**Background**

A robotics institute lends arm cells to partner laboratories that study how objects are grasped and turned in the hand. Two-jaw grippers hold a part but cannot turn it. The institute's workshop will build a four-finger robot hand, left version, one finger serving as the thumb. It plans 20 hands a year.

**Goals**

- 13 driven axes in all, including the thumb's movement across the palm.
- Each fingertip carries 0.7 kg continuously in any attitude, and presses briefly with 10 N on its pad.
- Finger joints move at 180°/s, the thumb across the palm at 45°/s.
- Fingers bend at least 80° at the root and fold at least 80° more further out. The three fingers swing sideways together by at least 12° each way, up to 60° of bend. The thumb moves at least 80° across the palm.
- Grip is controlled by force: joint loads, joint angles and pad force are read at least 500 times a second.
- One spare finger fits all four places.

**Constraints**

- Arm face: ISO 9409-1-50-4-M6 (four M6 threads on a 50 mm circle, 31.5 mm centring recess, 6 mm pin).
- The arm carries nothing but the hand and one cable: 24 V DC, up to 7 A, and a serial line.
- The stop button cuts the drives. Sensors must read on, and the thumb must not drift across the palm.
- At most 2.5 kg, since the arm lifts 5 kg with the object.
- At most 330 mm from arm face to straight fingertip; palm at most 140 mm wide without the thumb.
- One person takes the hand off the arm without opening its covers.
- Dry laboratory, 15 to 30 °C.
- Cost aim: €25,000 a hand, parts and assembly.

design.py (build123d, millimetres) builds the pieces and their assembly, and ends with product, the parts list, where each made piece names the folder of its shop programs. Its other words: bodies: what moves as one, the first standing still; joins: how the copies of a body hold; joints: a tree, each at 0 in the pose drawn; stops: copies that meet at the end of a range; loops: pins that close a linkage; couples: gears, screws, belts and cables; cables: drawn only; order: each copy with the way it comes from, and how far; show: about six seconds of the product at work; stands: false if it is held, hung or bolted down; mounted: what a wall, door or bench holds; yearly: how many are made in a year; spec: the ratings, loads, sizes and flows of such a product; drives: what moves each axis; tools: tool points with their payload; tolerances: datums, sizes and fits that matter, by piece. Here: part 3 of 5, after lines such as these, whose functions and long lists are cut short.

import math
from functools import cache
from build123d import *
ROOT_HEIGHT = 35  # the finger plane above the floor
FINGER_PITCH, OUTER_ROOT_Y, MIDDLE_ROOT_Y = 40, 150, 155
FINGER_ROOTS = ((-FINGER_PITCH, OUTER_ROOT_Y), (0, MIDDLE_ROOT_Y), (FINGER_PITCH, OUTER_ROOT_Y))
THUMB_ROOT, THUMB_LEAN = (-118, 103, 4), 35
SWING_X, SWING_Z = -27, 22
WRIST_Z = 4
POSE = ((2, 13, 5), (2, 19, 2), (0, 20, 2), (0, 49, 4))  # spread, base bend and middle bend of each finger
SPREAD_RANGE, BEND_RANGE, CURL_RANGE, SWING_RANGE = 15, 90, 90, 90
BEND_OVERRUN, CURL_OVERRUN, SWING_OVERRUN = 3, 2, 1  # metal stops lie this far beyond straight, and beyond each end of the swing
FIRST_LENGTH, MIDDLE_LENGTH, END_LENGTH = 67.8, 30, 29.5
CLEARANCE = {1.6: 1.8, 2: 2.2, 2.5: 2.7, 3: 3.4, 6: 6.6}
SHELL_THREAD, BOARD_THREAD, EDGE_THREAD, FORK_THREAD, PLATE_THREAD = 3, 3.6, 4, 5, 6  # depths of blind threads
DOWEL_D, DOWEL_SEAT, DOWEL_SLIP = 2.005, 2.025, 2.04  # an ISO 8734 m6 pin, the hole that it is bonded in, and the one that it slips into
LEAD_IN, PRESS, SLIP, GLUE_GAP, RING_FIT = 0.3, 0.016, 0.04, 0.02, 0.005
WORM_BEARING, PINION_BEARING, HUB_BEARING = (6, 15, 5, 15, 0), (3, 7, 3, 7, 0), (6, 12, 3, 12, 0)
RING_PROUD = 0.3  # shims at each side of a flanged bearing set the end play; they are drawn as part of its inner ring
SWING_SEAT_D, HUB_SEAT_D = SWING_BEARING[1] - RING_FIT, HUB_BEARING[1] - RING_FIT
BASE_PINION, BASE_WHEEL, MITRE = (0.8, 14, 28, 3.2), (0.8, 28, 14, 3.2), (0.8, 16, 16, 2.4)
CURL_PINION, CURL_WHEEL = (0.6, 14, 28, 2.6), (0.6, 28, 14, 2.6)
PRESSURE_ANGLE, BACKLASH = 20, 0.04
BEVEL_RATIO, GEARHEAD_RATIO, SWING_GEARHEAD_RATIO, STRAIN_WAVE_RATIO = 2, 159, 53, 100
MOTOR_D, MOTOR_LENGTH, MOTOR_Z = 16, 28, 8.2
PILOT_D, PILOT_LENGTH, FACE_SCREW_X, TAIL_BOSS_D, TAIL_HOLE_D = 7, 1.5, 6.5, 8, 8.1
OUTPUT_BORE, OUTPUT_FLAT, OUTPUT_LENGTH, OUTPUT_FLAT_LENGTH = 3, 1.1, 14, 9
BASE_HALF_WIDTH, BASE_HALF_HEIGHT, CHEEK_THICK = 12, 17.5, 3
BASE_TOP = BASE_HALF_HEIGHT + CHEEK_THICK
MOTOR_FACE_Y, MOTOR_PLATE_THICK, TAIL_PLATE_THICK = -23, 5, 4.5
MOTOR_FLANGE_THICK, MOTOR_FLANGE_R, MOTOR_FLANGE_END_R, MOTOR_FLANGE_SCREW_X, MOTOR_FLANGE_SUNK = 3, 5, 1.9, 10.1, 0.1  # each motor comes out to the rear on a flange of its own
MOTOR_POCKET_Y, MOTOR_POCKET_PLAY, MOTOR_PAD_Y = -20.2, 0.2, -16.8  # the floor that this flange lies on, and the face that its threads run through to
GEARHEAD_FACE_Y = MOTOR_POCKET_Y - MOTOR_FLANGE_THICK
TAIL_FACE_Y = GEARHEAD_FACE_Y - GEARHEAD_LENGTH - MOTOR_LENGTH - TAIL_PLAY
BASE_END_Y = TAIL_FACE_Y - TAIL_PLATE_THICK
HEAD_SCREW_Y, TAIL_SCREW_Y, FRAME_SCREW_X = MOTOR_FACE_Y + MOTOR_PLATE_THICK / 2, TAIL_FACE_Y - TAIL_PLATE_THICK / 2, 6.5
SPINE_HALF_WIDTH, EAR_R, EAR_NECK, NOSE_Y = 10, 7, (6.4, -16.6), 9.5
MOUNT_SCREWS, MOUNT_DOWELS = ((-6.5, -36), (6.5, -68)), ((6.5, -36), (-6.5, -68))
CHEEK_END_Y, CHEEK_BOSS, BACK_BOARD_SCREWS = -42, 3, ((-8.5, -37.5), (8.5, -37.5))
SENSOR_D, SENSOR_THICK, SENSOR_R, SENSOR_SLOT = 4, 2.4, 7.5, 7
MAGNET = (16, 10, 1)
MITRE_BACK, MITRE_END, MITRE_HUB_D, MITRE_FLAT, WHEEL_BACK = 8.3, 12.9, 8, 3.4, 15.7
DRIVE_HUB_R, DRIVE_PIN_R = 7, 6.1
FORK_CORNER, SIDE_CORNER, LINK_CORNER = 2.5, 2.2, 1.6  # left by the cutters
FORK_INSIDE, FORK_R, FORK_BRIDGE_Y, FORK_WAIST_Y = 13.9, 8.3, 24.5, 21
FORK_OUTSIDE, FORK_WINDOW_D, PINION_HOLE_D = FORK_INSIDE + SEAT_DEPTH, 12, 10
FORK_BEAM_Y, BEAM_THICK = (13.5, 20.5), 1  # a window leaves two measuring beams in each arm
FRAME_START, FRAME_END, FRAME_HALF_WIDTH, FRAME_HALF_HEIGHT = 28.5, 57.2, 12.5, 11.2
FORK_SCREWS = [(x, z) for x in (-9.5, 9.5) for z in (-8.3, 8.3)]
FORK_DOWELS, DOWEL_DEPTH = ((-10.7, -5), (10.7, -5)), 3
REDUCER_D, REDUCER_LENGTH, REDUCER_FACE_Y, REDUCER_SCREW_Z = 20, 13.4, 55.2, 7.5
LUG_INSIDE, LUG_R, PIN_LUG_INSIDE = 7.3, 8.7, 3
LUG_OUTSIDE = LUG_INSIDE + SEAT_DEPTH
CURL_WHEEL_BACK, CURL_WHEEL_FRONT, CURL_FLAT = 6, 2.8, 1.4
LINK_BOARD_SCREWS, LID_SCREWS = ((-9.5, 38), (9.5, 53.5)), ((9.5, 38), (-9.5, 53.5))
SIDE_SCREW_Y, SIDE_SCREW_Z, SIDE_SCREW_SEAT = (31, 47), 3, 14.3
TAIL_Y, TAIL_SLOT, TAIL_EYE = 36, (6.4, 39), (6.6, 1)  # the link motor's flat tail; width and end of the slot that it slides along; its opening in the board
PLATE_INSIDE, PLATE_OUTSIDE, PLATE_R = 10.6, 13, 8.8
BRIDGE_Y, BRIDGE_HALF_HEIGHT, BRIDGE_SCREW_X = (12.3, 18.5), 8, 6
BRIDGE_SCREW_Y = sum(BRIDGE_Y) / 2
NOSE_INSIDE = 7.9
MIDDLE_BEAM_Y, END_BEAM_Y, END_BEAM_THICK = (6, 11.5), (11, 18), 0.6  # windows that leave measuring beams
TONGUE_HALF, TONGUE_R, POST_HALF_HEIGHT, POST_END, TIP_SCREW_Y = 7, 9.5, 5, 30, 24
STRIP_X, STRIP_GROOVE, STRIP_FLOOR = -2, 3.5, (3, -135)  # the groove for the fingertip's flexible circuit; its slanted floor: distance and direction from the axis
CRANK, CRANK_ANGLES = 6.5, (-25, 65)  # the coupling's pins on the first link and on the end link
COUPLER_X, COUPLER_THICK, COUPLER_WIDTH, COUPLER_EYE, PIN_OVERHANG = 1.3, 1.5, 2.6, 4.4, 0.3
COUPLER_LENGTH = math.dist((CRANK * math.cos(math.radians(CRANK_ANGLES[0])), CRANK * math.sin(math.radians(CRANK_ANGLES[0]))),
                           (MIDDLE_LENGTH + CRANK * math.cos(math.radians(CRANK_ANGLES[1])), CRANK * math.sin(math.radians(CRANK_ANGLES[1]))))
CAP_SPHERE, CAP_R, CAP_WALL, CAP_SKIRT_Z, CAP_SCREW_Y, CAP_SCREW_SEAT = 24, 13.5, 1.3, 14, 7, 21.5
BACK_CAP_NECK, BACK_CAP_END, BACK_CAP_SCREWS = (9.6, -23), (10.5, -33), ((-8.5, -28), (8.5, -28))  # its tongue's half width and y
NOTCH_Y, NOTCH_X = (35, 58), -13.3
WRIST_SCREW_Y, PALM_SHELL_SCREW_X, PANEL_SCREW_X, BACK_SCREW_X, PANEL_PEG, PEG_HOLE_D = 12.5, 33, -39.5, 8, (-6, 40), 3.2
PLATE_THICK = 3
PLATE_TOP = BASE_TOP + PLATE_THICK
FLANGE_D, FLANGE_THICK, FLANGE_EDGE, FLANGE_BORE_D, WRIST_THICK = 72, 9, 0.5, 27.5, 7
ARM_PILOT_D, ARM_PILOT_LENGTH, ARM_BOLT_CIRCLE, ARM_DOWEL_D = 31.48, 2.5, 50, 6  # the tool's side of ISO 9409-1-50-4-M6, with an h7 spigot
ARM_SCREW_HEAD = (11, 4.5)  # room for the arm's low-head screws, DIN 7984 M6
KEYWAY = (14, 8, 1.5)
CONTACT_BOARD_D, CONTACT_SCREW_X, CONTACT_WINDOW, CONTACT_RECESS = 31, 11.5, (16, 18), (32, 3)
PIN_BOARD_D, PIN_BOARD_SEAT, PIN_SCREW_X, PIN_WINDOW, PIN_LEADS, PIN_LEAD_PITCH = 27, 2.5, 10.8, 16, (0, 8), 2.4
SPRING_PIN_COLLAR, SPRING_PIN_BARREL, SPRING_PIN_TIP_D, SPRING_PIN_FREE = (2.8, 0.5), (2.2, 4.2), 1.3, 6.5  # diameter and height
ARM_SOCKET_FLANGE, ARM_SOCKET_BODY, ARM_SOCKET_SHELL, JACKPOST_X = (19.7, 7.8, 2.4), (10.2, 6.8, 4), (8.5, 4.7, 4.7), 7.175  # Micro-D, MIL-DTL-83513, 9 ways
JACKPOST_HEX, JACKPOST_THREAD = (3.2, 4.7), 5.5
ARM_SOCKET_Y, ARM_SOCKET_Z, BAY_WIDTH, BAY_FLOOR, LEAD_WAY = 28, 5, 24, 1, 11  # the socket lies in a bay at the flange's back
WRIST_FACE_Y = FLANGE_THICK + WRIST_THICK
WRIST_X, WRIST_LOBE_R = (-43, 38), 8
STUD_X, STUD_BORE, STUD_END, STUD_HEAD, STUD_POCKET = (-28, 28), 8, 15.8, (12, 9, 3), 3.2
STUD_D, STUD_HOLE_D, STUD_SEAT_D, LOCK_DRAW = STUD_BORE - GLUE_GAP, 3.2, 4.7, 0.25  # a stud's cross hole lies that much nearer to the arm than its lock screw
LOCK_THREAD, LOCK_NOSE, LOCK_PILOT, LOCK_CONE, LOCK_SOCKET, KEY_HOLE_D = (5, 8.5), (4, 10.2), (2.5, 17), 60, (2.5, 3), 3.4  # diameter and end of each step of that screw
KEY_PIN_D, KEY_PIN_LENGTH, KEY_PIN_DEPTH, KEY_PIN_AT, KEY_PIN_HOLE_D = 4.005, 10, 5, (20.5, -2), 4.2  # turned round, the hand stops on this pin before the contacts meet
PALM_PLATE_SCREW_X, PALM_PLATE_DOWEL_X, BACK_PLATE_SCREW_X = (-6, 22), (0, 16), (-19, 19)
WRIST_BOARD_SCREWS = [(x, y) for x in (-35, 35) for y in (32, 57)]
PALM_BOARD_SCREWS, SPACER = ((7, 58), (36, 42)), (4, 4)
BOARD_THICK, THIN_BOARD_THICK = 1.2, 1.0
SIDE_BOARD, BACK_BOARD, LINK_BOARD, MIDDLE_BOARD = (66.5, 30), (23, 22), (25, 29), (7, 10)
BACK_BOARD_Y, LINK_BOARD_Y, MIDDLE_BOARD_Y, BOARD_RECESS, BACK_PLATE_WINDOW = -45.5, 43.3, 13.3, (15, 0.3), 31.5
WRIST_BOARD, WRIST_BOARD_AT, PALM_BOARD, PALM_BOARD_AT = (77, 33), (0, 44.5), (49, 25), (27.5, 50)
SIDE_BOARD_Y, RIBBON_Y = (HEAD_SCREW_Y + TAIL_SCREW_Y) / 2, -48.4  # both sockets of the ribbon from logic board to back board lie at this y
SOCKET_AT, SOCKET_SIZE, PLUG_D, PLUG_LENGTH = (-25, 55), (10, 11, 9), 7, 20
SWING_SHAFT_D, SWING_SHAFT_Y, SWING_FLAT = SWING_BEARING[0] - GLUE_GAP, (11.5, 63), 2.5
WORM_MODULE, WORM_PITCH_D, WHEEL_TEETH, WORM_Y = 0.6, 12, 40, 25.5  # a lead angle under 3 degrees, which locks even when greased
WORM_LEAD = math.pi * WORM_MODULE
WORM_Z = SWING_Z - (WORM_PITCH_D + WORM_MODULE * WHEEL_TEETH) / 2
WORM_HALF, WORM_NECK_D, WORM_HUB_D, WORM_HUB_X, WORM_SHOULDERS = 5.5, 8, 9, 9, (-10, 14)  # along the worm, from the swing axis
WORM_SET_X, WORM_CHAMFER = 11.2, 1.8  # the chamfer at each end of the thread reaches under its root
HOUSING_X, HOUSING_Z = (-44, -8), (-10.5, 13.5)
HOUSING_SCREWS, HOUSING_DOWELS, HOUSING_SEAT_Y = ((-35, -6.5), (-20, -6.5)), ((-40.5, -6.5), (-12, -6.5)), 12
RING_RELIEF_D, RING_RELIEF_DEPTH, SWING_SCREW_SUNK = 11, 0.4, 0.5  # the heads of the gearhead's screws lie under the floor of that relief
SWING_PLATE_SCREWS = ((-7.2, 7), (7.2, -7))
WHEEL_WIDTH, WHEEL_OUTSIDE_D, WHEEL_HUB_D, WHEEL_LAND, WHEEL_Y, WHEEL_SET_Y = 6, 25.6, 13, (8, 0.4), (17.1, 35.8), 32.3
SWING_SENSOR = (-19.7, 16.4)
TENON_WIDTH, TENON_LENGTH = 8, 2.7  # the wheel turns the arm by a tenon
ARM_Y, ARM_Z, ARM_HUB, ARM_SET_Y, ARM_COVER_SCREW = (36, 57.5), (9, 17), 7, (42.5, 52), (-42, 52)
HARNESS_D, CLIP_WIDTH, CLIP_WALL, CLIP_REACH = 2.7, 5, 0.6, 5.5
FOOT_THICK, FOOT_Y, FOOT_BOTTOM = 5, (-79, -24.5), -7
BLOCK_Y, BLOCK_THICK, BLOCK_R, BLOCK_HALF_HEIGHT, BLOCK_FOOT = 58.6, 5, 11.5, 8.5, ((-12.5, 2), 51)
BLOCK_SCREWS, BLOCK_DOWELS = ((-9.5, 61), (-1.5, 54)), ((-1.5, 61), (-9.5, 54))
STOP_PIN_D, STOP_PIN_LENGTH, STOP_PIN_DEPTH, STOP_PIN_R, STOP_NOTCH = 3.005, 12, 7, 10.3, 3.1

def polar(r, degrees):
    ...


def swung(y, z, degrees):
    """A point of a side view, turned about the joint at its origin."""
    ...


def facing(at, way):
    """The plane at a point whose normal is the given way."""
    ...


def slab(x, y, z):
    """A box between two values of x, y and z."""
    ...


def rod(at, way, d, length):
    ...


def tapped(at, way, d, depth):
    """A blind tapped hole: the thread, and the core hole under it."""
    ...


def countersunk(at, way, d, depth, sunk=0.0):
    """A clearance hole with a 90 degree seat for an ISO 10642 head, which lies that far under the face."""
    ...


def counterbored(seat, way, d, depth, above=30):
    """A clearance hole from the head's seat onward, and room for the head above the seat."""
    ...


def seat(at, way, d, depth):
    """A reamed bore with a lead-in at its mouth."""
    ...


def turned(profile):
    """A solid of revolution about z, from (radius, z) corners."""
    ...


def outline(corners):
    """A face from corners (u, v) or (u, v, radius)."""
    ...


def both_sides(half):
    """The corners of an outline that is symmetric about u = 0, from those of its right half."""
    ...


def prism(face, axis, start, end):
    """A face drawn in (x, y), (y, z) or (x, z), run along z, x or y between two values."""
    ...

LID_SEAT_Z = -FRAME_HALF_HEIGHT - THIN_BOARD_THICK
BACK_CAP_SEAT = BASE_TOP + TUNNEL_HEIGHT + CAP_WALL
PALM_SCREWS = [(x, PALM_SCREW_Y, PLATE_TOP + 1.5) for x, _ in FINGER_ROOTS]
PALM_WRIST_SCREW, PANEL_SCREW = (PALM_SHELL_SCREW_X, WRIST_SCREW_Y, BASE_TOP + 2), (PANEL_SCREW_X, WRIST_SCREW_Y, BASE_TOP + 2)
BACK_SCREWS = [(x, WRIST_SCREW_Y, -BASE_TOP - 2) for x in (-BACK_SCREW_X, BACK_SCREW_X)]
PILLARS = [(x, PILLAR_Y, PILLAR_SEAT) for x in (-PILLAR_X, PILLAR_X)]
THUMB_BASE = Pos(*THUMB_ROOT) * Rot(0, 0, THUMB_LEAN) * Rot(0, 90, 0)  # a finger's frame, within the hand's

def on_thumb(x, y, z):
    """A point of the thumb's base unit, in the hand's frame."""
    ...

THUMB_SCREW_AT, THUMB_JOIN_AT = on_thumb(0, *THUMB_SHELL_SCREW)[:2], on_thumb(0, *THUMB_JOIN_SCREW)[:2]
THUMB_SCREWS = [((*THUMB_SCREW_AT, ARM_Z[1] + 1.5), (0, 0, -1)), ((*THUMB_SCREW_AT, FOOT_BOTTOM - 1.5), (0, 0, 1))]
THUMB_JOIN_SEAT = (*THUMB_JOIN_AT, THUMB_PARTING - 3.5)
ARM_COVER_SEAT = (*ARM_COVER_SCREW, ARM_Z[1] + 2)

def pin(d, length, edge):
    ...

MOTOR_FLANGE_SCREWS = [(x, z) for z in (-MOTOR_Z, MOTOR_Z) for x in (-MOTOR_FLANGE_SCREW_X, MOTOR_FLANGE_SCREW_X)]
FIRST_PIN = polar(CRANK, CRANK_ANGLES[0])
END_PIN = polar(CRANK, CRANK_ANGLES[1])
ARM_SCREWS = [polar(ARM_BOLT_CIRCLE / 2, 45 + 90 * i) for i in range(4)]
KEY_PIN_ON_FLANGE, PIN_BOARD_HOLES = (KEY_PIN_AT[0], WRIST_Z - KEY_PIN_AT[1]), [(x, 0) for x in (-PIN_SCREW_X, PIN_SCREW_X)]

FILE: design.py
def make_wrist_flange():
    """Its face toward the arm is z = 0; x is the hand's x, and y points to the back of the hand.
    It is bolted to the arm by itself, with its spring pins and their socket; the hand is then pushed onto its two studs and locked from the back."""
    r, bore, spigot, edge, (recess, depth) = FLANGE_D / 2, FLANGE_BORE_D / 2, ARM_PILOT_D / 2, FLANGE_EDGE, CONTACT_RECESS
    with BuildPart() as flange:
        add(turned([(bore + edge, -ARM_PILOT_LENGTH), (spigot - edge, -ARM_PILOT_LENGTH), (spigot, edge - ARM_PILOT_LENGTH), (spigot, 0), (r - edge, 0), (r, edge), (r, FLANGE_THICK - edge), (r - edge, FLANGE_THICK),
                    (recess / 2, FLANGE_THICK), (recess / 2, FLANGE_THICK - depth), (0, FLANGE_THICK - depth), (0, PIN_BOARD_SEAT), (bore, PIN_BOARD_SEAT), (bore, edge - ARM_PILOT_LENGTH)]))
        with BuildSketch():
            with PolarLocations(ARM_BOLT_CIRCLE / 2 + 1, 2, start_angle=45):
                SlotOverall(KEYWAY[0], KEYWAY[1])
        extrude(amount=KEYWAY[2], mode=Mode.SUBTRACT)
        with Locations(*[(x, y, FLANGE_THICK) for x, y in ARM_SCREWS]):
            CounterBoreHole(CLEARANCE[6] / 2, ARM_SCREW_HEAD[0] / 2, ARM_SCREW_HEAD[1])
        for places, d in (([(0, -ARM_BOLT_CIRCLE / 2)], ARM_DOWEL_D), (PIN_BOARD_HOLES, 2)):
            with Locations(*places):
                Hole(d / 2)
        with BuildSketch():  # for the studs' heads
            with Locations(*[(x, 0) for x in STUD_X]):
                SlotOverall(STUD_HEAD[0] + SLIP, STUD_HEAD[1] + SLIP, rotation=90)
        extrude(amount=STUD_POCKET, mode=Mode.SUBTRACT)
        add([seat((x, 0, STUD_POCKET), (0, 0, 1), STUD_BORE, FLANGE_THICK) for x in STUD_X], mode=Mode.SUBTRACT)
        add(seat((*KEY_PIN_ON_FLANGE, FLANGE_THICK), (0, 0, -1), KEY_PIN_D + GLUE_GAP, KEY_PIN_DEPTH), mode=Mode.SUBTRACT)
        way = [(PIN_WINDOW / 2, -PIN_WINDOW / 2, 2.2), (PIN_WINDOW / 2, PIN_WINDOW / 2, 2.2), (LEAD_WAY / 2, PIN_WINDOW / 2), (LEAD_WAY / 2, ARM_SOCKET_Y), (BAY_WIDTH / 2, ARM_SOCKET_Y, 2.1), (BAY_WIDTH / 2, r + 1)]
        add(prism(outline(both_sides(way)), "z", BAY_FLOOR, FLANGE_THICK), mode=Mode.SUBTRACT)  # the spring pins' window, their leads' way and the socket's bay
        add([tapped((x, ARM_SOCKET_Y, ARM_SOCKET_Z), (0, -1, 0), 2, EDGE_THREAD) for x in (-JACKPOST_X, JACKPOST_X)], mode=Mode.SUBTRACT)
    return flange.part


STUD_START, STUD_HOLE_Y, LOCK_SLOPE = STUD_POCKET - STUD_HEAD[2], WRIST_SCREW_Y - LOCK_DRAW, math.tan(math.radians(LOCK_CONE / 2))
LOCK_CONE_END = LOCK_NOSE[1] + (LOCK_NOSE[0] - LOCK_PILOT[0]) / 2 / LOCK_SLOPE
LOCK_SCREW_Z = WRIST_Z - STUD_D / 2 + ((STUD_SEAT_D - LOCK_NOSE[0]) / 2 - LOCK_DRAW) / LOCK_SLOPE - LOCK_NOSE[1]


def make_lock_stud():
    """Along z from the arm's face. Its oval head takes the pull, and keeps the seat of its cross hole toward y, the back of the hand."""
    r, hole, mouth = STUD_D / 2, STUD_HOLE_D / 2, STUD_SEAT_D / 2
    with BuildPart() as stud:
        add(turned([(0, STUD_START), (r, STUD_START), (r, STUD_END - LEAD_IN), (r - LEAD_IN, STUD_END), (0, STUD_END)]))
        with BuildSketch(Plane.XY.offset(STUD_START)):
            SlotOverall(*STUD_HEAD[:2], rotation=90)
        extrude(amount=STUD_HEAD[2])
        add([rod((0, r, STUD_HOLE_Y), (0, -1, 0), STUD_HOLE_D, STUD_D), Solid.make_cone(mouth, hole, (mouth - hole) / LOCK_SLOPE, facing((0, r, STUD_HOLE_Y), (0, -1, 0)))], mode=Mode.SUBTRACT)
    return stud.part


def make_lock_screw():
    """Along z from its socket. At 1.5 N m its cone draws the stud with 1.3 kN, and the wrist stays shut up to 40 N m.
    Its pilot passes through the stud, so the hand comes off only after nine turns; the screw then stops against the back plate."""
    (thread, thread_end), (nose, nose_end), (pilot, end), (key, depth) = LOCK_THREAD, LOCK_NOSE, LOCK_PILOT, LOCK_SOCKET
    edge = (thread - nose) / 2
    with BuildPart() as screw:
        add(turned([(0, 0), (nose / 2, 0), (thread / 2, edge), (thread / 2, thread_end - edge), (nose / 2, thread_end), (nose / 2, nose_end), (pilot / 2, LOCK_CONE_END),
                    (pilot / 2, end - 2 * LEAD_IN), (pilot / 2 - LEAD_IN, end), (0, end)]))
        with BuildSketch():
            RegularPolygon(key / 2, 6, major_radius=False)
        extrude(amount=depth, mode=Mode.SUBTRACT)
        add(rod((0, 0, 0), (0, 0, 1), key, depth + 1), mode=Mode.SUBTRACT)
    return screw.part

def make_wrist_piece():
    left, right = WRIST_X
    r = WRIST_LOBE_R
    corners = [(left, -BASE_HALF_HEIGHT, 9), (right, -BASE_HALF_HEIGHT, 8), (right, BASE_TOP, 1.5), (SWING_X + r, BASE_TOP, 1.6), (SWING_X + r, SWING_Z + r, r - 0.5),
               (SWING_X - r, SWING_Z + r, r - 0.5), (SWING_X - r, BASE_TOP, 1.6), (left, BASE_TOP, 0.5)]
    with BuildPart() as piece:
        add(prism(outline(corners), "y", FLANGE_THICK, WRIST_FACE_Y))
        add(prism(outline([(x * CONTACT_WINDOW[0] / 2, WRIST_Z - 2 + z * CONTACT_WINDOW[1] / 2, 3.2) for x, z in ((-1, -1.4), (1, -1.4), (1, 1), (-1, 1))]), "y", 0, 20), mode=Mode.SUBTRACT)
        add(seat((SWING_X, WRIST_FACE_Y, SWING_Z), (0, -1, 0), SWING_SEAT_D, WRIST_THICK), mode=Mode.SUBTRACT)
        for x in STUD_X:
            add([seat((x, FLANGE_THICK, WRIST_Z), (0, 1, 0), STUD_BORE, WRIST_THICK), rod((x, WRIST_SCREW_Y, WRIST_Z), (0, 0, -1), LOCK_THREAD[0], 30)], mode=Mode.SUBTRACT)
        add(seat((KEY_PIN_AT[0], FLANGE_THICK, KEY_PIN_AT[1]), (0, 1, 0), KEY_PIN_HOLE_D, WRIST_THICK), mode=Mode.SUBTRACT)
        with BuildSketch(Plane.XZ.offset(-WRIST_FACE_Y)):  # takes the swing's angle sensor and its leads
            with Locations((SWING_SENSOR[0] + SENSOR_SLOT / 2, SWING_SENSOR[1])):
                SlotCenterToCenter(SENSOR_SLOT, SENSOR_D + 0.1)
        extrude(amount=SENSOR_THICK, mode=Mode.SUBTRACT)
        add([rod((x, 0, z), (0, 1, 0), DOWEL_SLIP, 20) for x, z in HOUSING_DOWELS], mode=Mode.SUBTRACT)
        add([rod((x, WRIST_SCREW_Y, BASE_TOP), (0, 0, -1), DOWEL_SEAT, DOWEL_DEPTH) for x in PALM_PLATE_DOWEL_X], mode=Mode.SUBTRACT)
        add([rod((x, 0, WRIST_Z), (0, 1, 0), 2, 20) for x in (-CONTACT_SCREW_X, CONTACT_SCREW_X)], mode=Mode.SUBTRACT)
        add([counterbored((x, HOUSING_SEAT_Y, z), (0, 1, 0), 2.5, 5) for x, z in HOUSING_SCREWS], mode=Mode.SUBTRACT)
        add([tapped((x, WRIST_SCREW_Y, BASE_TOP), (0, 0, -1), 2.5, PLATE_THREAD) for x in PALM_PLATE_SCREW_X], mode=Mode.SUBTRACT)
        add([tapped((x, WRIST_SCREW_Y, -BASE_HALF_HEIGHT), (0, 0, 1), 2.5, PLATE_THREAD) for x in BACK_PLATE_SCREW_X], mode=Mode.SUBTRACT)
        add([tapped((x, WRIST_SCREW_Y, -BASE_HALF_HEIGHT), (0, 0, 1), 2, EDGE_THREAD) for x, _, _ in BACK_SCREWS], mode=Mode.SUBTRACT)
        add([tapped((x, WRIST_SCREW_Y, BASE_TOP), (0, 0, -1), 2, FORK_THREAD) for x in (PANEL_SCREW_X, PALM_SHELL_SCREW_X)], mode=Mode.SUBTRACT)
    return piece.part


PALM_PLATE_SUNK = [*[(x + u, y + v) for x, y in FINGER_ROOTS for u, v in MOUNT_SCREWS], *[(x, WRIST_SCREW_Y) for x in PALM_PLATE_SCREW_X], *BLOCK_SCREWS]
PALM_PLATE_DOWELS = [*[(x + u, y + v) for x, y in FINGER_ROOTS for u, v in MOUNT_DOWELS], *[(x, WRIST_SCREW_Y) for x in PALM_PLATE_DOWEL_X], *BLOCK_DOWELS]


def make_palm_plate():
    """Its underside is z = 0."""
    edge, neck = FINGER_PITCH + SPINE_HALF_WIDTH, NOTCH_X + 0.3
    start, front = OUTER_ROOT_Y + BASE_END_Y, OUTER_ROOT_Y + MOTOR_FACE_Y - 1
    corners = [(neck, FLANGE_THICK + 0.5, 2), (28, FLANGE_THICK + 0.5, 2), (28, 20, 5), (40, 34, 8), (edge, start, 10), (edge, front, 3), (-edge, front, 3), (-edge, start + 6, 3), (-edge + 8, start, 3), (neck, start, 3.2)]
    with BuildPart() as plate:
        add(prism(outline(corners), "z", 0, PLATE_THICK))
        with BuildSketch():  # these slots let warm air pass
            with Locations(*[(x, (start + front) / 2) for x in (-FINGER_PITCH / 2, FINGER_PITCH / 2)]):
                SlotOverall(40, 12, rotation=90)
        extrude(amount=PLATE_THICK, mode=Mode.SUBTRACT)
        add([countersunk((x, y, PLATE_THICK), (0, 0, -1), 2.5, PLATE_THICK) for x, y in PALM_PLATE_SUNK], mode=Mode.SUBTRACT)
        for places, d in ((PALM_PLATE_DOWELS, DOWEL_SLIP), ([at[:2] for at in PALM_SCREWS], 2), (PALM_BOARD_SCREWS, 2), ([PANEL_PEG], PEG_HOLE_D)):
            with Locations(*places):
                Hole(d / 2)
    return plate.part


BACK_PLATE_TAILS = [(x + u, y + TAIL_SCREW_Y) for x, y in FINGER_ROOTS for u in (-FRAME_SCREW_X, FRAME_SCREW_X)]


def make_back_plate():
    """Its outer face is z = 0."""
    edge, rail, front = FINGER_PITCH + SPINE_HALF_WIDTH, WRIST_BOARD[0] / 2, OUTER_ROOT_Y + TAIL_FACE_Y + 1.5
    middle = front + MIDDLE_ROOT_Y - OUTER_ROOT_Y
    with BuildPart() as plate:
        add(prism(outline(both_sides([(32, FLANGE_THICK + 0.5, 2), (rail, 24, 6), (rail, front - 11, 3.2), (edge, front - 7, 2), (edge, front, 1.5), (15, front, 3.2), (11, middle, 2)])), "z", 0, PLATE_THICK))
        add(prism(outline(both_sides([(24, WRIST_FACE_Y + 1, 3.2), (BACK_PLATE_WINDOW, 27, 3.2), (BACK_PLATE_WINDOW, front - 8.5, 3.2)])), "z", 0, PLATE_THICK), mode=Mode.SUBTRACT)
        add([countersunk((x, y, 0), (0, 0, 1), 2, PLATE_THICK) for x, y in BACK_PLATE_TAILS], mode=Mode.SUBTRACT)
        add([countersunk((x, WRIST_SCREW_Y, 0), (0, 0, 1), 2.5, PLATE_THICK) for x in BACK_PLATE_SCREW_X], mode=Mode.SUBTRACT)
        for places, d in ((WRIST_BOARD_SCREWS, 2), ([at[:2] for at in BACK_SCREWS], CLEARANCE[2]), ([(x, WRIST_SCREW_Y) for x in STUD_X], KEY_HOLE_D)):
            with Locations(*places):
                Hole(d / 2)
    return plate.part


# Thumb swing

SWING_BORE_D, SWING_FLAT_Y = SWING_SHAFT_D + SLIP / 2, (WHEEL_SET_Y - 4, ARM_SET_Y[1] + 3)


def make_swing_shaft():
    """Along z from the wrist."""
    start, end = SWING_SHAFT_Y
    with BuildPart() as shaft:
        add(pin(SWING_SHAFT_D, end - start, LEAD_IN))
        add(slab((SWING_FLAT, 4), (-4, 4), [y - start for y in SWING_FLAT_Y]), mode=Mode.SUBTRACT)
    return shaft.part


WHEEL_PITCH_R, WORM_ROOT_R, WORM_TIP_R = WORM_MODULE * WHEEL_TEETH / 2, WORM_PITCH_D / 2 - 1.25 * WORM_MODULE, WORM_PITCH_D / 2 + WORM_MODULE
WORM_CENTRES, FLANK_SLOPE = SWING_Z - WORM_Z, math.tan(math.radians(PRESSURE_ANGLE))


def throat_gap(z):
    """The gap that the worm's thread rolls out of the wheel, in the plane at z."""
    under = lambda r: WORM_CENTRES - math.sqrt(r ** 2 - z ** 2)

    def thread(x, side):
        r = math.hypot(WORM_CENTRES - x, z)
        return side * (WORM_LEAD / 4 + BACKLASH / 2 + (WORM_PITCH_D / 2 - r) * FLANK_SLOPE) + WORM_LEAD / math.tau * math.asin(z / r)

    def flank(x, side):
        y = (WHEEL_PITCH_R - x) * 0.002 / (thread(x + 0.001, side) - thread(x - 0.001, side))
        return (*swung(x, y, math.degrees((thread(x, side) - y) / WHEEL_PITCH_R)), z)

    first, last, root = under(WORM_TIP_R), WHEEL_OUTSIDE_D / 2 + 0.1, under(WORM_TIP_R + WORM_MODULE / 4)
    left, right = ([flank(x, side) for x in (first, (first + last) / 2, last)] for side in (-1, 1))
    roots = [(root, corners[0][1], z) for corners in (right, left)]
    return Wire([Edge.make_three_point_arc(*left), Edge.make_line(left[2], right[2]), Edge.make_three_point_arc(*right[::-1]), *Wire.make_polygon([right[0], *roots, left[0]], close=False).edges()])


def make_worm_wheel():
    """About z, with the middle of its teeth at z = 0. Its rim is throated, so each tooth lies along the worm's flank."""
    start, end = [y - WORM_Y for y in WHEEL_Y]
    tip, hub, bore, half, land = WHEEL_OUTSIDE_D / 2, WHEEL_HUB_D / 2, SWING_BORE_D / 2, WHEEL_WIDTH / 2, start + WHEEL_LAND[1]
    magnet_seat = [(MAGNET[1] / 2 - 0.02, land), (MAGNET[1] / 2 - 0.02, land + MAGNET[2]), (hub, land + MAGNET[2])]
    cutter = Solid.make_loft([throat_gap((half + 0.1) * i / 2) for i in range(-2, 3)])
    with BuildPart() as wheel:
        add(turned([(bore, start), (WHEEL_LAND[0] / 2, start), (WHEEL_LAND[0] / 2, land), *magnet_seat, (hub, -half), (tip, -half), (tip, half), (hub, half), (hub, end + TENON_LENGTH), (bore, end + TENON_LENGTH)]))
        Torus(WORM_CENTRES, WORM_PITCH_D / 2 - WORM_MODULE, mode=Mode.SUBTRACT)
        add([slab((way * TENON_WIDTH / 2, way * tip), (-tip, tip), (end, end + TENON_LENGTH)) for way in (-1, 1)], mode=Mode.SUBTRACT)
        with PolarLocations(0, WHEEL_TEETH):
            add(cutter, mode=Mode.SUBTRACT)
        add(rod((0, 0, WHEEL_SET_Y - WORM_Y), (1, 0, 0), 3, hub + 1), mode=Mode.SUBTRACT)
    return wheel.part


WORM_GROOVE = WORM_LEAD / 2 + BACKLASH / 4 - 2.5 * WORM_MODULE * FLANK_SLOPE  # its width at the root
WORM_ENDS = (WORM_SHOULDERS[0] - WORM_BEARING[2], WORM_SHOULDERS[1] + WORM_BEARING[2])
WORM_JOURNAL_D, WORM_SEAT_D, WORM_BORE_DEPTH = WORM_BEARING[0] - GLUE_GAP, WORM_BEARING[1] + GLUE_GAP, 12


def make_worm():
    """About z, which points to its motor; the middle of its thread is z = 0."""
    journal, neck, hub, (start, end) = WORM_JOURNAL_D / 2, WORM_NECK_D / 2, WORM_HUB_D / 2, WORM_ENDS
    rise, foot, crest = WORM_TIP_R + 0.2 - WORM_ROOT_R, WORM_TIP_R - WORM_CHAMFER, WORM_HALF - WORM_CHAMFER
    wide = WORM_GROOVE / 2 + rise * FLANK_SLOPE
    groove = Plane.XZ * outline([(WORM_ROOT_R, -WORM_GROOVE / 2), (WORM_ROOT_R + rise, -wide), (WORM_ROOT_R + rise, wide), (WORM_ROOT_R, WORM_GROOVE / 2)])
    turn = Solid.sweep(groove, Edge.make_helix(WORM_LEAD, WORM_LEAD, WORM_PITCH_D / 2), is_frenet=True)
    with BuildPart() as worm:
        add(turned([(0, start), (journal - LEAD_IN, start), (journal, start + LEAD_IN), (journal, WORM_SHOULDERS[0]), (neck, WORM_SHOULDERS[0]), (neck, -WORM_HALF), (foot, -WORM_HALF), (WORM_TIP_R, -crest),
                    (WORM_TIP_R, crest), (foot, WORM_HALF), (neck, WORM_HALF), (neck, WORM_HUB_X), (hub, WORM_HUB_X), (hub, WORM_SHOULDERS[1] - 0.5), (neck, WORM_SHOULDERS[1] - 0.5), (neck, WORM_SHOULDERS[1]),
                    (journal, WORM_SHOULDERS[1]), (journal, end - LEAD_IN), (journal - LEAD_IN, end), (0, end)]))
        for k in range(-4, 4):
            add(Pos(0, 0, k * WORM_LEAD) * turn, mode=Mode.SUBTRACT)
        add(rod((0, 0, end), (0, 0, -1), OUTPUT_BORE, WORM_BORE_DEPTH), mode=Mode.SUBTRACT)
        add(rod((0, 0, WORM_SET_X), (-1, 0, 0), 2, hub + 1), mode=Mode.SUBTRACT)
    return worm.part


HOUSING_Y = (WRIST_FACE_Y, 2 * WORM_Y - WRIST_FACE_Y)
WHEEL_POCKET, WHEEL_POCKET_Z = [(SWING_X - way * WORM_SHOULDERS[0], WORM_Y + way * (WHEEL_WIDTH / 2 + 0.8)) for way in (-1, 1)], WORM_Z + 4


def make_worm_housing():
    right, floor = HOUSING_X[1], SWING_X + WORM_ENDS[0]
    with BuildPart() as housing:
        add(slab(HOUSING_X, HOUSING_Y, HOUSING_Z))
        add(seat((right, WORM_Y, WORM_Z), (-1, 0, 0), WORM_SEAT_D, right - floor), mode=Mode.SUBTRACT)
        add(rod((floor, WORM_Y, WORM_Z), (-1, 0, 0), RING_RELIEF_D, 5), mode=Mode.SUBTRACT)
        (x0, y0), (x1, y1) = WHEEL_POCKET
        add(prism(outline([(x, y, LINK_CORNER) for x, y in ((x0, y0), (x1, y0), (x1, y1), (x0, y1))]), "z", WHEEL_POCKET_Z, 30), mode=Mode.SUBTRACT)  # the wheel dips in here
        add([tapped((x, HOUSING_Y[0], z), (0, 1, 0), 2.5, FORK_THREAD) for x, z in HOUSING_SCREWS], mode=Mode.SUBTRACT)
        add([rod((x, HOUSING_Y[0], z), (0, 1, 0), DOWEL_SEAT, DOWEL_DEPTH) for x, z in HOUSING_DOWELS], mode=Mode.SUBTRACT)
        add([tapped((right, WORM_Y + y, WORM_Z + z), (-1, 0, 0), 2, EDGE_THREAD) for y, z in SWING_PLATE_SCREWS], mode=Mode.SUBTRACT)
    return housing.part


def make_swing_motor_plate():
    """Its face on the housing is z = 0; x is the hand's y."""
    with BuildPart() as plate:
        with BuildSketch():
            RectangleRounded(HOUSING_Y[1] - HOUSING_Y[0], 21, 1.5)
        extrude(amount=PLATE_THICK)
        add(seat((0, 0, PLATE_THICK), (0, 0, -1), PILOT_D, PLATE_THICK), mode=Mode.SUBTRACT)
        add(rod((0, 0, 0), (0, 0, 1), RING_RELIEF_D, RING_RELIEF_DEPTH), mode=Mode.SUBTRACT)  # clears the bearing's inner ring
        add([countersunk((x, 0, 0), (0, 0, 1), 2, PLATE_THICK, SWING_SCREW_SUNK) for x in (-FACE_SCREW_X, FACE_SCREW_X)], mode=Mode.SUBTRACT)
        with Locations(*SWING_PLATE_SCREWS):
            Hole(CLEARANCE[2] / 2)
    return plate.part


def make_bearing_block():
    """A pin in the thumb arm runs in the notch of its rim, whose ends are the swing's stops."""
    ((left, right), toe), bottom = BLOCK_FOOT, SWING_Z - BLOCK_HALF_HEIGHT
    overrun = SWING_OVERRUN - math.degrees((STOP_NOTCH - STOP_PIN_D) / 2 / STOP_PIN_R)
    with BuildLine() as pin_way:
        CenterArc((SWING_X, SWING_Z), STOP_PIN_R, 270 - SWING_RANGE - overrun, SWING_RANGE + 2 * overrun)
    with BuildPart() as block:
        with BuildSketch() as face:
            with Locations((SWING_X, SWING_Z)):
                Circle(BLOCK_R)
            Polygon((SWING_X, bottom), (right, bottom), (right, BASE_TOP), (SWING_X, BASE_TOP), align=None)
            fillet([v for v in face.vertices() if SWING_X < v.X < left and v.Y < SWING_Z], LINK_CORNER)
            with Locations((SWING_X, SWING_Z + BLOCK_HALF_HEIGHT)):
                Rectangle(2 * BLOCK_R, BLOCK_R, align=(Align.CENTER, Align.MIN), mode=Mode.SUBTRACT)
            SlotArc(pin_way.edge(), STOP_NOTCH, mode=Mode.SUBTRACT)
        add(prism(face.face(), "y", BLOCK_Y, BLOCK_Y + BLOCK_THICK))
        add(slab((left, right), (toe, BLOCK_Y), (bottom, BASE_TOP)))
        add(seat((SWING_X, BLOCK_Y, SWING_Z), (0, 1, 0), SWING_SEAT_D, BLOCK_THICK), mode=Mode.SUBTRACT)
        add([rod((x, y, BASE_TOP), (0, 0, -1), 2.5, 10) for x, y in BLOCK_SCREWS], mode=Mode.SUBTRACT)
        add([rod((x, y, BASE_TOP), (0, 0, -1), DOWEL_SEAT, DOWEL_DEPTH) for x, y in BLOCK_DOWELS], mode=Mode.SUBTRACT)
    return block.part


FOOT_OUTSIDE = BASE_TOP + FOOT_THICK
STOP_PIN_AT = (SWING_X, ARM_Y[1], SWING_Z - STOP_PIN_R)
MORTISE_Y, MORTISE_Z = ARM_Y[0] + TENON_LENGTH, [SWING_Z + way * (TENON_WIDTH + SLIP) / 2 for way in (-1, 1)]
THUMB_INWARD = (-math.cos(math.radians(THUMB_LEAN)), -math.sin(math.radians(THUMB_LEAN)), 0)  # from the foot into the thumb's spine


def make_thumb_arm():
    (start, end), left, right = FOOT_Y, SWING_X - ARM_HUB, SWING_X + ARM_HUB
    at = lambda y, z: on_thumb(0, y, z)[:2]
    foot = [at(start, BASE_TOP), at(start, FOOT_OUTSIDE), (*at(end, FOOT_OUTSIDE), 1), (*at(end, BASE_TOP), 1)]
    heel = on_thumb(0, BASE_END_Y, BASE_TOP)
    with BuildPart() as arm:
        add(prism(outline(foot), "z", FOOT_BOTTOM, ARM_Z[1]))
        add(prism(outline([at(start + 7, BASE_TOP), heel[:2], (heel[0] + 6, ARM_Y[0] + 2), (left, ARM_Y[0]), (right, ARM_Y[0]), (right, ARM_Y[1]), (left, ARM_Y[1]),
                           (*at(start + 2, FOOT_OUTSIDE), 3.2), at(start + 7, FOOT_OUTSIDE)]), "z", *ARM_Z))
        add(slab((left, right), (ARM_Y[0], ARM_Y[1]), (ARM_Z[0], SWING_Z + ARM_HUB)))
        add(slab((left, right), (ARM_Y[0], MORTISE_Y), MORTISE_Z), mode=Mode.SUBTRACT)
        add(seat((SWING_X, MORTISE_Y, SWING_Z), (0, 1, 0), SWING_BORE_D, 30), mode=Mode.SUBTRACT)
        add([rod((SWING_X, y, SWING_Z), (0, 0, 1), 3, 10) for y in ARM_SET_Y], mode=Mode.SUBTRACT)
        add(rod(STOP_PIN_AT, (0, -1, 0), STOP_PIN_D + GLUE_GAP, STOP_PIN_DEPTH), mode=Mode.SUBTRACT)
        add([countersunk(on_thumb(x, y, FOOT_OUTSIDE), THUMB_INWARD, 2.5, 7) for x, y in MOUNT_SCREWS], mode=Mode.SUBTRACT)
        add([rod(on_thumb(x, y, BASE_TOP), -Vector(THUMB_INWARD), DOWEL_SLIP, 7) for x, y in MOUNT_DOWELS], mode=Mode.SUBTRACT)
        add([tapped((*THUMB_SCREW_AT, ARM_Z[1]), (0, 0, -1), 2, SHELL_THREAD), tapped((*THUMB_SCREW_AT, FOOT_BOTTOM), (0, 0, 1), 2, SHELL_THREAD), rod((*ARM_COVER_SCREW, ARM_Z[1]), (0, 0, -1), 2, 10)], mode=Mode.SUBTRACT)
    return arm.part


# Boards: bare, with the underside at z = 0 and the parts on top


def bare_board(size, thick, holes=(), d=0):
    with BuildPart() as board:
        with BuildSketch():
            if size[1]:
                RectangleRounded(*size, 1)
            else:
                Circle(size[0] / 2)
        extrude(amount=thick)
        if holes:
            with Locations(*holes):
                Hole(d / 2)
    return board.part


SIDE_BOARD_HOLES = [(side * (HEAD_SCREW_Y - SIDE_BOARD_Y), 0) for side in (-1, 1)]
BACK_BOARD_HOLES = [(x, y - BACK_BOARD_Y) for x, y in BACK_BOARD_SCREWS]
LINK_BOARD_HOLES = [(x, y - LINK_BOARD_Y) for x, y in (*LINK_BOARD_SCREWS, *LID_SCREWS)]
WRIST_BOARD_HOLES = [(x, y - WRIST_BOARD_AT[1]) for x, y in WRIST_BOARD_SCREWS]
PALM_BOARD_HOLES = [(PALM_BOARD_AT[0] - x, y - PALM_BOARD_AT[1]) for x, y in PALM_BOARD_SCREWS]
CONTACT_BOARD_HOLES = [(x, 0) for x in (-CONTACT_SCREW_X, CONTACT_SCREW_X)]


def make_logic_board():
    return bare_board(SIDE_BOARD, BOARD_THICK, SIDE_BOARD_HOLES, CLEARANCE[2])


def make_driver_board():
    return bare_board(SIDE_BOARD, BOARD_THICK, SIDE_BOARD_HOLES, CLEARANCE[2])


def make_back_board():
    return bare_board(BACK_BOARD, BOARD_THICK, BACK_BOARD_HOLES, CLEARANCE[2])


def make_link_board():
    with BuildPart() as board:
        add(bare_board(LINK_BOARD, THIN_BOARD_THICK, LINK_BOARD_HOLES, CLEARANCE[1.6]))
        with BuildSketch():
            with Locations((0, TAIL_Y - LINK_BOARD_Y)):
                SlotOverall(*TAIL_EYE)
        extrude(amount=THIN_BOARD_THICK, mode=Mode.SUBTRACT)
    return board.part


def make_middle_board():
    return bare_board(MIDDLE_BOARD, THIN_BOARD_THICK)


def make_wrist_board():
    return bare_board(WRIST_BOARD, BOARD_THICK, WRIST_BOARD_HOLES, CLEARANCE[2])


def make_palm_board():
    return bare_board(PALM_BOARD, BOARD_THICK, PALM_BOARD_HOLES, CLEARANCE[2])


def make_contact_board():
    return bare_board((CONTACT_BOARD_D, 0), BOARD_THICK, CONTACT_BOARD_HOLES, CLEARANCE[2])


def make_pin_board():
    return bare_board((PIN_BOARD_D, 0), BOARD_THICK, PIN_BOARD_HOLES, CLEARANCE[2])


SPRING_PIN_HEIGHT = FLANGE_THICK - BOARD_THICK - PIN_BOARD_SEAT


def make_spring_pin():
    """On z = 0, with its plunger pushed in by the hand's pad. Its solder tail is left off"""
    (collar, collar_top), (body, body_top), tip = SPRING_PIN_COLLAR, SPRING_PIN_BARREL, SPRING_PIN_TIP_D / 2
    return turned([(0, 0), (collar / 2, 0), (collar / 2, collar_top), (body / 2, collar_top), (body / 2, body_top), (tip, body_top), (tip, SPRING_PIN_HEIGHT - 0.3), (tip - 0.3, SPRING_PIN_HEIGHT), (0, SPRING_PIN_HEIGHT)])


def make_arm_socket():
    """The back of its flange is z = 0, and its mouth faces up."""
    width, height, thick = ARM_SOCKET_FLANGE
    with BuildPart() as socket:
        for (across, high, length), start in ((ARM_SOCKET_BODY, -ARM_SOCKET_BODY[2]), (ARM_SOCKET_FLANGE, 0)):
            with BuildSketch(Plane.XY.offset(start)):
                RectangleRounded(across, high, 0.8)
            extrude(amount=length)
        with BuildSketch(Plane.XY.offset(thick)) as shell:
            Trapezoid(*ARM_SOCKET_SHELL[:2], 80)
            fillet(shell.vertices(), 1.5)
            offset(amount=-0.5, mode=Mode.SUBTRACT)
        extrude(amount=ARM_SOCKET_SHELL[2])
        with GridLocations(2 * JACKPOST_X, 0, 2, 1):
            Hole(CLEARANCE[2] / 2)
    return socket.part


def make_jackpost():
    across, height = JACKPOST_HEX
    with BuildPart() as post:
        add(Pos(0, 0, -JACKPOST_THREAD) * pin(2, JACKPOST_THREAD + 1, 0.2))
        with BuildSketch():
            RegularPolygon(across / 2, 6, major_radius=False)
        extrude(amount=height)
        add(rod((0, 0, height), (0, 0, -1), 2, height - 1.2), mode=Mode.SUBTRACT)
    return post.part


def make_socket():
    """A right-angle push-pull socket on z = 0; its mouth faces -y."""
    width, length, height = SOCKET_SIZE
    with BuildPart() as socket:
        Box(width, length, height, align=(Align.CENTER, Align.CENTER, Align.MIN))
        add(rod((0, -length / 2, height / 2), (0, 1, 0), PLUG_D - 1.5, 7), mode=Mode.SUBTRACT)
    return socket.part


def make_plug():
    r = PLUG_D / 2
    ribs = [corner for z in (3, 5, 7, 9) for corner in ((r, z), (r - 0.4, z + 0.4), (r, z + 0.8))]
    return turned([(0, -7), (r - 0.75, -7), (r - 0.75, 0), (r, 0), *ribs, (r, 13), (r - 0.7, 13), (2, PLUG_LENGTH), (0, PLUG_LENGTH)])


# Where everything stands


def place(at, way=(0, 0, 1), x=None):
    """The place of a piece whose z points the given way, and whose x points toward x."""
    return Plane(origin=at, x_dir=x, z_dir=way).location


def coupled(curl):
    """The end joint's angle and the coupling link's, on the middle link, at that bend of the middle joint."""
    y, z = polar(CRANK, CRANK_ANGLES[0] - curl)
    reach = math.hypot(y - MIDDLE_LENGTH, z)
    turn = math.atan2(z, y - MIDDLE_LENGTH) % math.tau - math.acos((reach ** 2 + CRANK ** 2 - COUPLER_LENGTH ** 2) / (2 * reach * CRANK))
    return math.degrees(turn) - CRANK_ANGLES[1], math.degrees(math.atan2(CRANK * math.sin(turn) - z, MIDDLE_LENGTH + CRANK * math.cos(turn) - y))


X, Y, Z = Vector(1, 0, 0), Vector(0, 1, 0), Vector(0, 0, 1)
OVER = Rot(0, 180, 0)  # from the palm's side to the back
SIDES = (Location(), OVER)
HAND = Pos(0, 0, ROOT_HEIGHT)
BASES = [HAND * Pos(x, y) for x, y in FINGER_ROOTS] + [HAND * THUMB_BASE]
CROSSES = [base * Rot(0, 0, spread) for base, (spread, _, _) in zip(BASES, POSE)]
FIRSTS = [cross * Rot(bend, 0, 0) for cross, (_, bend, _) in zip(CROSSES, POSE)]
MIDDLES = [first * Pos(0, FIRST_LENGTH) * Rot(curl, 0, 0) for first, (_, _, curl) in zip(FIRSTS, POSE)]
ENDS = [middle * Pos(0, MIDDLE_LENGTH) * Rot(coupled(curl)[0], 0, 0) for middle, (_, _, curl) in zip(MIDDLES, POSE)]
COUPLERS = [first * Pos(COUPLER_X, FIRST_LENGTH + FIRST_PIN[0], FIRST_PIN[1]) * Rot(curl + coupled(curl)[1], 0, 0) * place((0, 0, 0), X, Y) for first, (_, _, curl) in zip(FIRSTS, POSE)]
HALVES = [base * side for base in BASES for side in SIDES]  # each base has two like drives
INPUT_ANGLES = [way * spread - bend for spread, bend, _ in POSE for way in (1, -1)]
INPUTS = [half * Rot(0, 0, angle) for half, angle in zip(HALVES, INPUT_ANGLES)]
PINIONS = [half * place((0, 0, MOTOR_Z), -Y, Z) * Rot(0, 0, 180 / BASE_PINION[1] - BEVEL_RATIO * angle) for half, angle in zip(HALVES, INPUT_ANGLES)]
MOTOR_FLANGES = [half * place((0, MOTOR_POCKET_Y, MOTOR_Z), -Y, X) for half in HALVES]
GEARHEADS = [half * place((0, GEARHEAD_FACE_Y, MOTOR_Z), Y, X) for half in HALVES]
IDLERS = [cross * place((0, 0, 0), -X, Z) * Rot(0, 0, bend) for cross, (_, bend, _) in zip(CROSSES, POSE)]
CURL_WHEELS = [middle * place((0, 0, 0), -X, Z) for middle in MIDDLES]
CURL_PINIONS = [first * place((0, FIRST_LENGTH, 0), -Y, -X) * Rot(0, 0, 180 / CURL_PINION[1] + BEVEL_RATIO * curl) for first, (_, _, curl) in zip(FIRSTS, POSE)]
REDUCERS = [first * place((0, REDUCER_FACE_Y, 0), Y, Z) for first in FIRSTS]
WORM = HAND * place((SWING_X, WORM_Y, WORM_Z), X, -Z)
SWING_PLATE = HAND * place((HOUSING_X[1], WORM_Y, WORM_Z), X, Y)
SWING_GEARHEAD = SWING_PLATE * place((0, 0, PLATE_THICK), -Z, X)
WRIST_BOARD_PLACE = HAND * Pos(*WRIST_BOARD_AT, BOARD_THICK - BASE_HALF_HEIGHT) * OVER
PALM_BOARD_PLACE = HAND * Pos(*PALM_BOARD_AT, BASE_TOP - SPACER[1]) * OVER
FLANGE_PLACE = HAND * place((0, 0, WRIST_Z), Y, X)
CONTACT_BOARD_PLACE, PIN_BOARD_PLACE = (FLANGE_PLACE * Pos(0, 0, z - BOARD_THICK) for z in (FLANGE_THICK, PIN_BOARD_SEAT))
ARM_SOCKET_PLACE = FLANGE_PLACE * place((0, ARM_SOCKET_Y, ARM_SOCKET_Z), Y, X)
SOCKET_PLACE = HAND * Pos(*SOCKET_AT, -BASE_HALF_HEIGHT) * OVER
PLUG_PLACE = SOCKET_PLACE * place((0, -SOCKET_SIZE[1] / 2, SOCKET_SIZE[2] / 2), -Y)
LOGIC_BOARD_PLACE, DRIVER_BOARD_PLACE = (place((side * BASE_HALF_WIDTH, SIDE_BOARD_Y, 0), X * side, Y) for side in (1, -1))
BACK_BOARD_PLACE = OVER * Pos(0, BACK_BOARD_Y, BASE_TOP + CHEEK_BOSS)
LINK_BOARD_PLACE = OVER * Pos(0, LINK_BOARD_Y, FRAME_HALF_HEIGHT)
MIDDLE_BOARD_PLACE = OVER * Pos(0, MIDDLE_BOARD_Y, BRIDGE_HALF_HEIGHT)
CLIP_PLACE = HAND * Pos(*ARM_COVER_SCREW, ARM_Z[0]) * OVER
SWING_WHEEL = HAND * place((SWING_X, WORM_Y, SWING_Z), Y, Z)

FORK_GAUGE, MIDDLE_GAUGE, END_GAUGE = [(x, sum(y) / 2) for x, y in (((FORK_INSIDE + FORK_OUTSIDE) / 2, FORK_BEAM_Y), ((PLATE_INSIDE + PLATE_OUTSIDE) / 2, MIDDLE_BEAM_Y), (STRIP_X, END_BEAM_Y))]


def on(frames, *places):
    """The same places on each of several links."""
    return [frame * p for frame in frames for p in places]


def heads(frames, points, way):
    """Screws whose heads look the given way."""
    return on(frames, *[place(at, way) for at in points])


# Standard parts that serve in several places: their copies by use, in the order of their numbers
BEARINGS = {
    "wheel": on(HALVES, Pos(0, 0, WHEEL_BACK)),
    "ear": on(HALVES, place((0, 0, BASE_HALF_HEIGHT), -Z)),
    "fork idle": on(FIRSTS, place((-FORK_INSIDE, 0, 0), X)),
    "fork drive": on(FIRSTS, place((FORK_OUTSIDE, 0, 0), X)),
    "lug": on(FIRSTS, *[place((side * LUG_OUTSIDE, FIRST_LENGTH, 0), X * side) for side in (-1, 1)]),
    "nose": on(MIDDLES, *[place((side * NOSE_INSIDE, MIDDLE_LENGTH, 0), X * -side) for side in (-1, 1)])}
USES = {
    "Outer ring": BEARINGS,
    "Inner ring": BEARINGS,
    "Mitre gear": {"input": on(INPUTS, Rot(0, 0, 180 / MITRE[1])), "idler": IDLERS},
    "Ring magnet": {"input": on(INPUTS, Pos(0, 0, WHEEL_BACK)), "curl": on(CURL_WHEELS, Pos(0, 0, CURL_WHEEL_BACK)), "swing": [SWING_WHEEL * Pos(0, 0, WHEEL_Y[0] + WHEEL_LAND[1] - WORM_Y)]},
    "Hall sensor": {"input": on(HALVES, Pos(0, -SENSOR_R, BASE_HALF_HEIGHT)), "curl": on(FIRSTS, place((-LUG_INSIDE, FIRST_LENGTH - SENSOR_R, 0), -X)),
                    "swing": heads([HAND], [(SWING_SENSOR[0], WRIST_FACE_Y, SWING_SENSOR[1])], -Y)},
    "Strain gauge": {"fork": on(FIRSTS, *[place((side * FORK_GAUGE[0], FORK_GAUGE[1], way * FORK_R), Z * way, X) for way in (-1, 1) for side in (-1, 1)]),
                     "middle": on(MIDDLES, place((*MIDDLE_GAUGE, -BRIDGE_HALF_HEIGHT), -Z, X)), "tip": on(ENDS, place((*END_GAUGE, -POST_HALF_HEIGHT), -Z, X))},
    "Dowel 2x6": {"mount": heads(BASES, [(x, y, BASE_HALF_HEIGHT) for x, y in MOUNT_DOWELS], Z), "drive": heads(FIRSTS, [(FORK_OUTSIDE, y, 0) for y in (-DRIVE_PIN_R, DRIVE_PIN_R)], -X),
                  "fork": heads(FIRSTS, [(x, FRAME_START + DOWEL_DEPTH, z) for x, z in FORK_DOWELS], -Y), "housing": heads([HAND], [(x, WRIST_FACE_Y + DOWEL_DEPTH, z) for x, z in HOUSING_DOWELS], -Y),
                  "palm plate": heads([HAND], [(x, WRIST_SCREW_Y, BASE_TOP - DOWEL_DEPTH) for x in PALM_PLATE_DOWEL_X], Z), "block": heads([HAND], [(x, y, BASE_TOP - DOWEL_DEPTH) for x, y in BLOCK_DOWELS], Z)},
    "Dowel 2x8": {"first": on(COUPLERS, Pos(0, 0, -PIN_OVERHANG)), "end": heads(ENDS, [(TONGUE_HALF, *END_PIN)], -X)},
    "Cap screw M1.6x4": {
        "reducer": heads(FIRSTS, [(0, FRAME_END, z) for z in (-REDUCER_SCREW_Z, REDUCER_SCREW_Z)], Y),
        "side": on(FIRSTS, *[place((side * SIDE_SCREW_SEAT, y, SIDE_SCREW_Z), X * side) for side in (-1, 1) for y in SIDE_SCREW_Y]),
        "middle cover": heads(MIDDLES, [(x, BRIDGE_SCREW_Y, BRIDGE_HALF_HEIGHT + 1.2) for x in (-BRIDGE_SCREW_X, BRIDGE_SCREW_X)], Z),
        "middle lid": heads(MIDDLES, [(x, BRIDGE_SCREW_Y, -BRIDGE_HALF_HEIGHT - 1.2) for x in (-BRIDGE_SCREW_X, BRIDGE_SCREW_X)], -Z),
        "cap": heads(BASES, [(0, CAP_SCREW_Y, CAP_SCREW_SEAT)], Z),
        "link board": heads(FIRSTS, [(x, y, LID_SEAT_Z) for x, y in LINK_BOARD_SCREWS], -Z)},
    "Cap screw M1.6x6": {
        "lid": heads(FIRSTS, [(x, y, LID_SEAT_Z - 2) for x, y in LID_SCREWS], -Z),
        "motor flange": heads(BASES, [(x, GEARHEAD_FACE_Y, z) for x, z in MOTOR_FLANGE_SCREWS], -Y),
        "back cap": heads(BASES, [(x, y, -BACK_CAP_SEAT) for x, y in BACK_CAP_SCREWS], -Z)},
    "Pan screw M2x4": {
        "side board": heads(HALVES, [(BASE_HALF_WIDTH + BOARD_THICK, y, 0) for y in (HEAD_SCREW_Y, TAIL_SCREW_Y)], X),
        "back board": heads(BASES, [(x, y, -BASE_TOP - CHEEK_BOSS - BOARD_THICK) for x, y in BACK_BOARD_SCREWS], -Z),
        "wrist board": heads([HAND], [(x, y, BOARD_THICK - BASE_HALF_HEIGHT) for x, y in WRIST_BOARD_SCREWS], Z),
        "contact board": heads([CONTACT_BOARD_PLACE], [(x, y, 0) for x, y in CONTACT_BOARD_HOLES], -Z),
        "pin board": heads([PIN_BOARD_PLACE], [(x, y, 0) for x, y in PIN_BOARD_HOLES], -Z),
        "palm shell": heads([HAND], PALM_SCREWS, Z),
        "clip": heads([CLIP_PLACE], [(0, 0, 2 * CLIP_WALL)], Z),
        "thumb shell": on([HAND], *[place(at, -Vector(way)) for at, way in THUMB_SCREWS])},
    "Cap screw M2x6": {
        "tip": heads(ENDS, [(0, TIP_SCREW_Y, -POST_HALF_HEIGHT - 2)], -Z),
        "swing plate": heads([SWING_PLATE], [(y, z, PLATE_THICK) for y, z in SWING_PLATE_SCREWS], Z),
        "palm shell": heads([HAND], [PALM_WRIST_SCREW], Z), "panel": heads([HAND], [PANEL_SCREW], Z), "arm cover": heads([HAND], [ARM_COVER_SEAT], Z)},
    "Cap screw M2x8": {
        "fork": heads(FIRSTS, [(x, FORK_BRIDGE_Y, z) for x, z in FORK_SCREWS], -Y),
        "palm board": heads([PALM_BOARD_PLACE], [(x, y, BOARD_THICK) for x, y in PALM_BOARD_HOLES], Z),
        "back shell": heads([HAND], BACK_SCREWS, -Z)},
    "Sunk screw M2x6": {
        "spine": heads(BASES, [(x, y, BASE_TOP) for y in (HEAD_SCREW_Y, TAIL_SCREW_Y) for x in (-FRAME_SCREW_X, FRAME_SCREW_X)], Z),
        "cheek": heads(BASES, [(x, HEAD_SCREW_Y, -BASE_TOP) for x in (-FRAME_SCREW_X, FRAME_SCREW_X)], -Z),
        "back plate": heads([HAND], [(x, y, -BASE_TOP) for x, y in BACK_PLATE_TAILS], -Z),
        "gearhead": heads(MOTOR_FLANGES, [(x, 0, MOTOR_FLANGE_SUNK) for x in (-FACE_SCREW_X, FACE_SCREW_X)], -Z),
        "swing gearhead": heads([SWING_PLATE], [(x, 0, SWING_SCREW_SUNK) for x in (-FACE_SCREW_X, FACE_SCREW_X)], -Z)},
    "Sunk screw M2.5x6": {"mount": heads(BASES[:3], [(x, y, PLATE_TOP) for x, y in MOUNT_SCREWS], Z)},
    "Sunk screw M2.5x8": {
        "foot": heads(BASES[3:], [(x, y, FOOT_OUTSIDE) for x, y in MOUNT_SCREWS], Z),
        "palm plate": heads([HAND], [(x, WRIST_SCREW_Y, PLATE_TOP) for x in PALM_PLATE_SCREW_X], Z),
        "block": heads([HAND], [(x, y, PLATE_TOP) for x, y in BLOCK_SCREWS], Z),
        "back plate": heads([HAND], [(x, WRIST_SCREW_Y, -BASE_TOP) for x in BACK_PLATE_SCREW_X], -Z)},
    "Cap screw M2.5x8": {"housing": heads([HAND], [(x, HOUSING_SEAT_Y, z) for x, z in HOUSING_SCREWS], -Y)},
    "Tapping screw": {"pillar": heads([HAND], PILLARS, Z), "thumb": heads([HAND], [THUMB_JOIN_SEAT], -Z)},
    "Set screw M3x4": {"swing": heads([HAND], [(SWING_X, y, SWING_Z + SWING_FLAT + 4) for y in (WHEEL_SET_Y, *ARM_SET_Y)], Z)}}
SWING_BEARINGS = [HAND * place((SWING_X, WRIST_FACE_Y, SWING_Z), Y), HAND * place((SWING_X, BLOCK_Y, SWING_Z), -Y)]
PINION_BEARINGS = on(GEARHEADS, Pos(0, 0, PILOT_LENGTH + RING_PROUD + PINION_BEARING[2]))
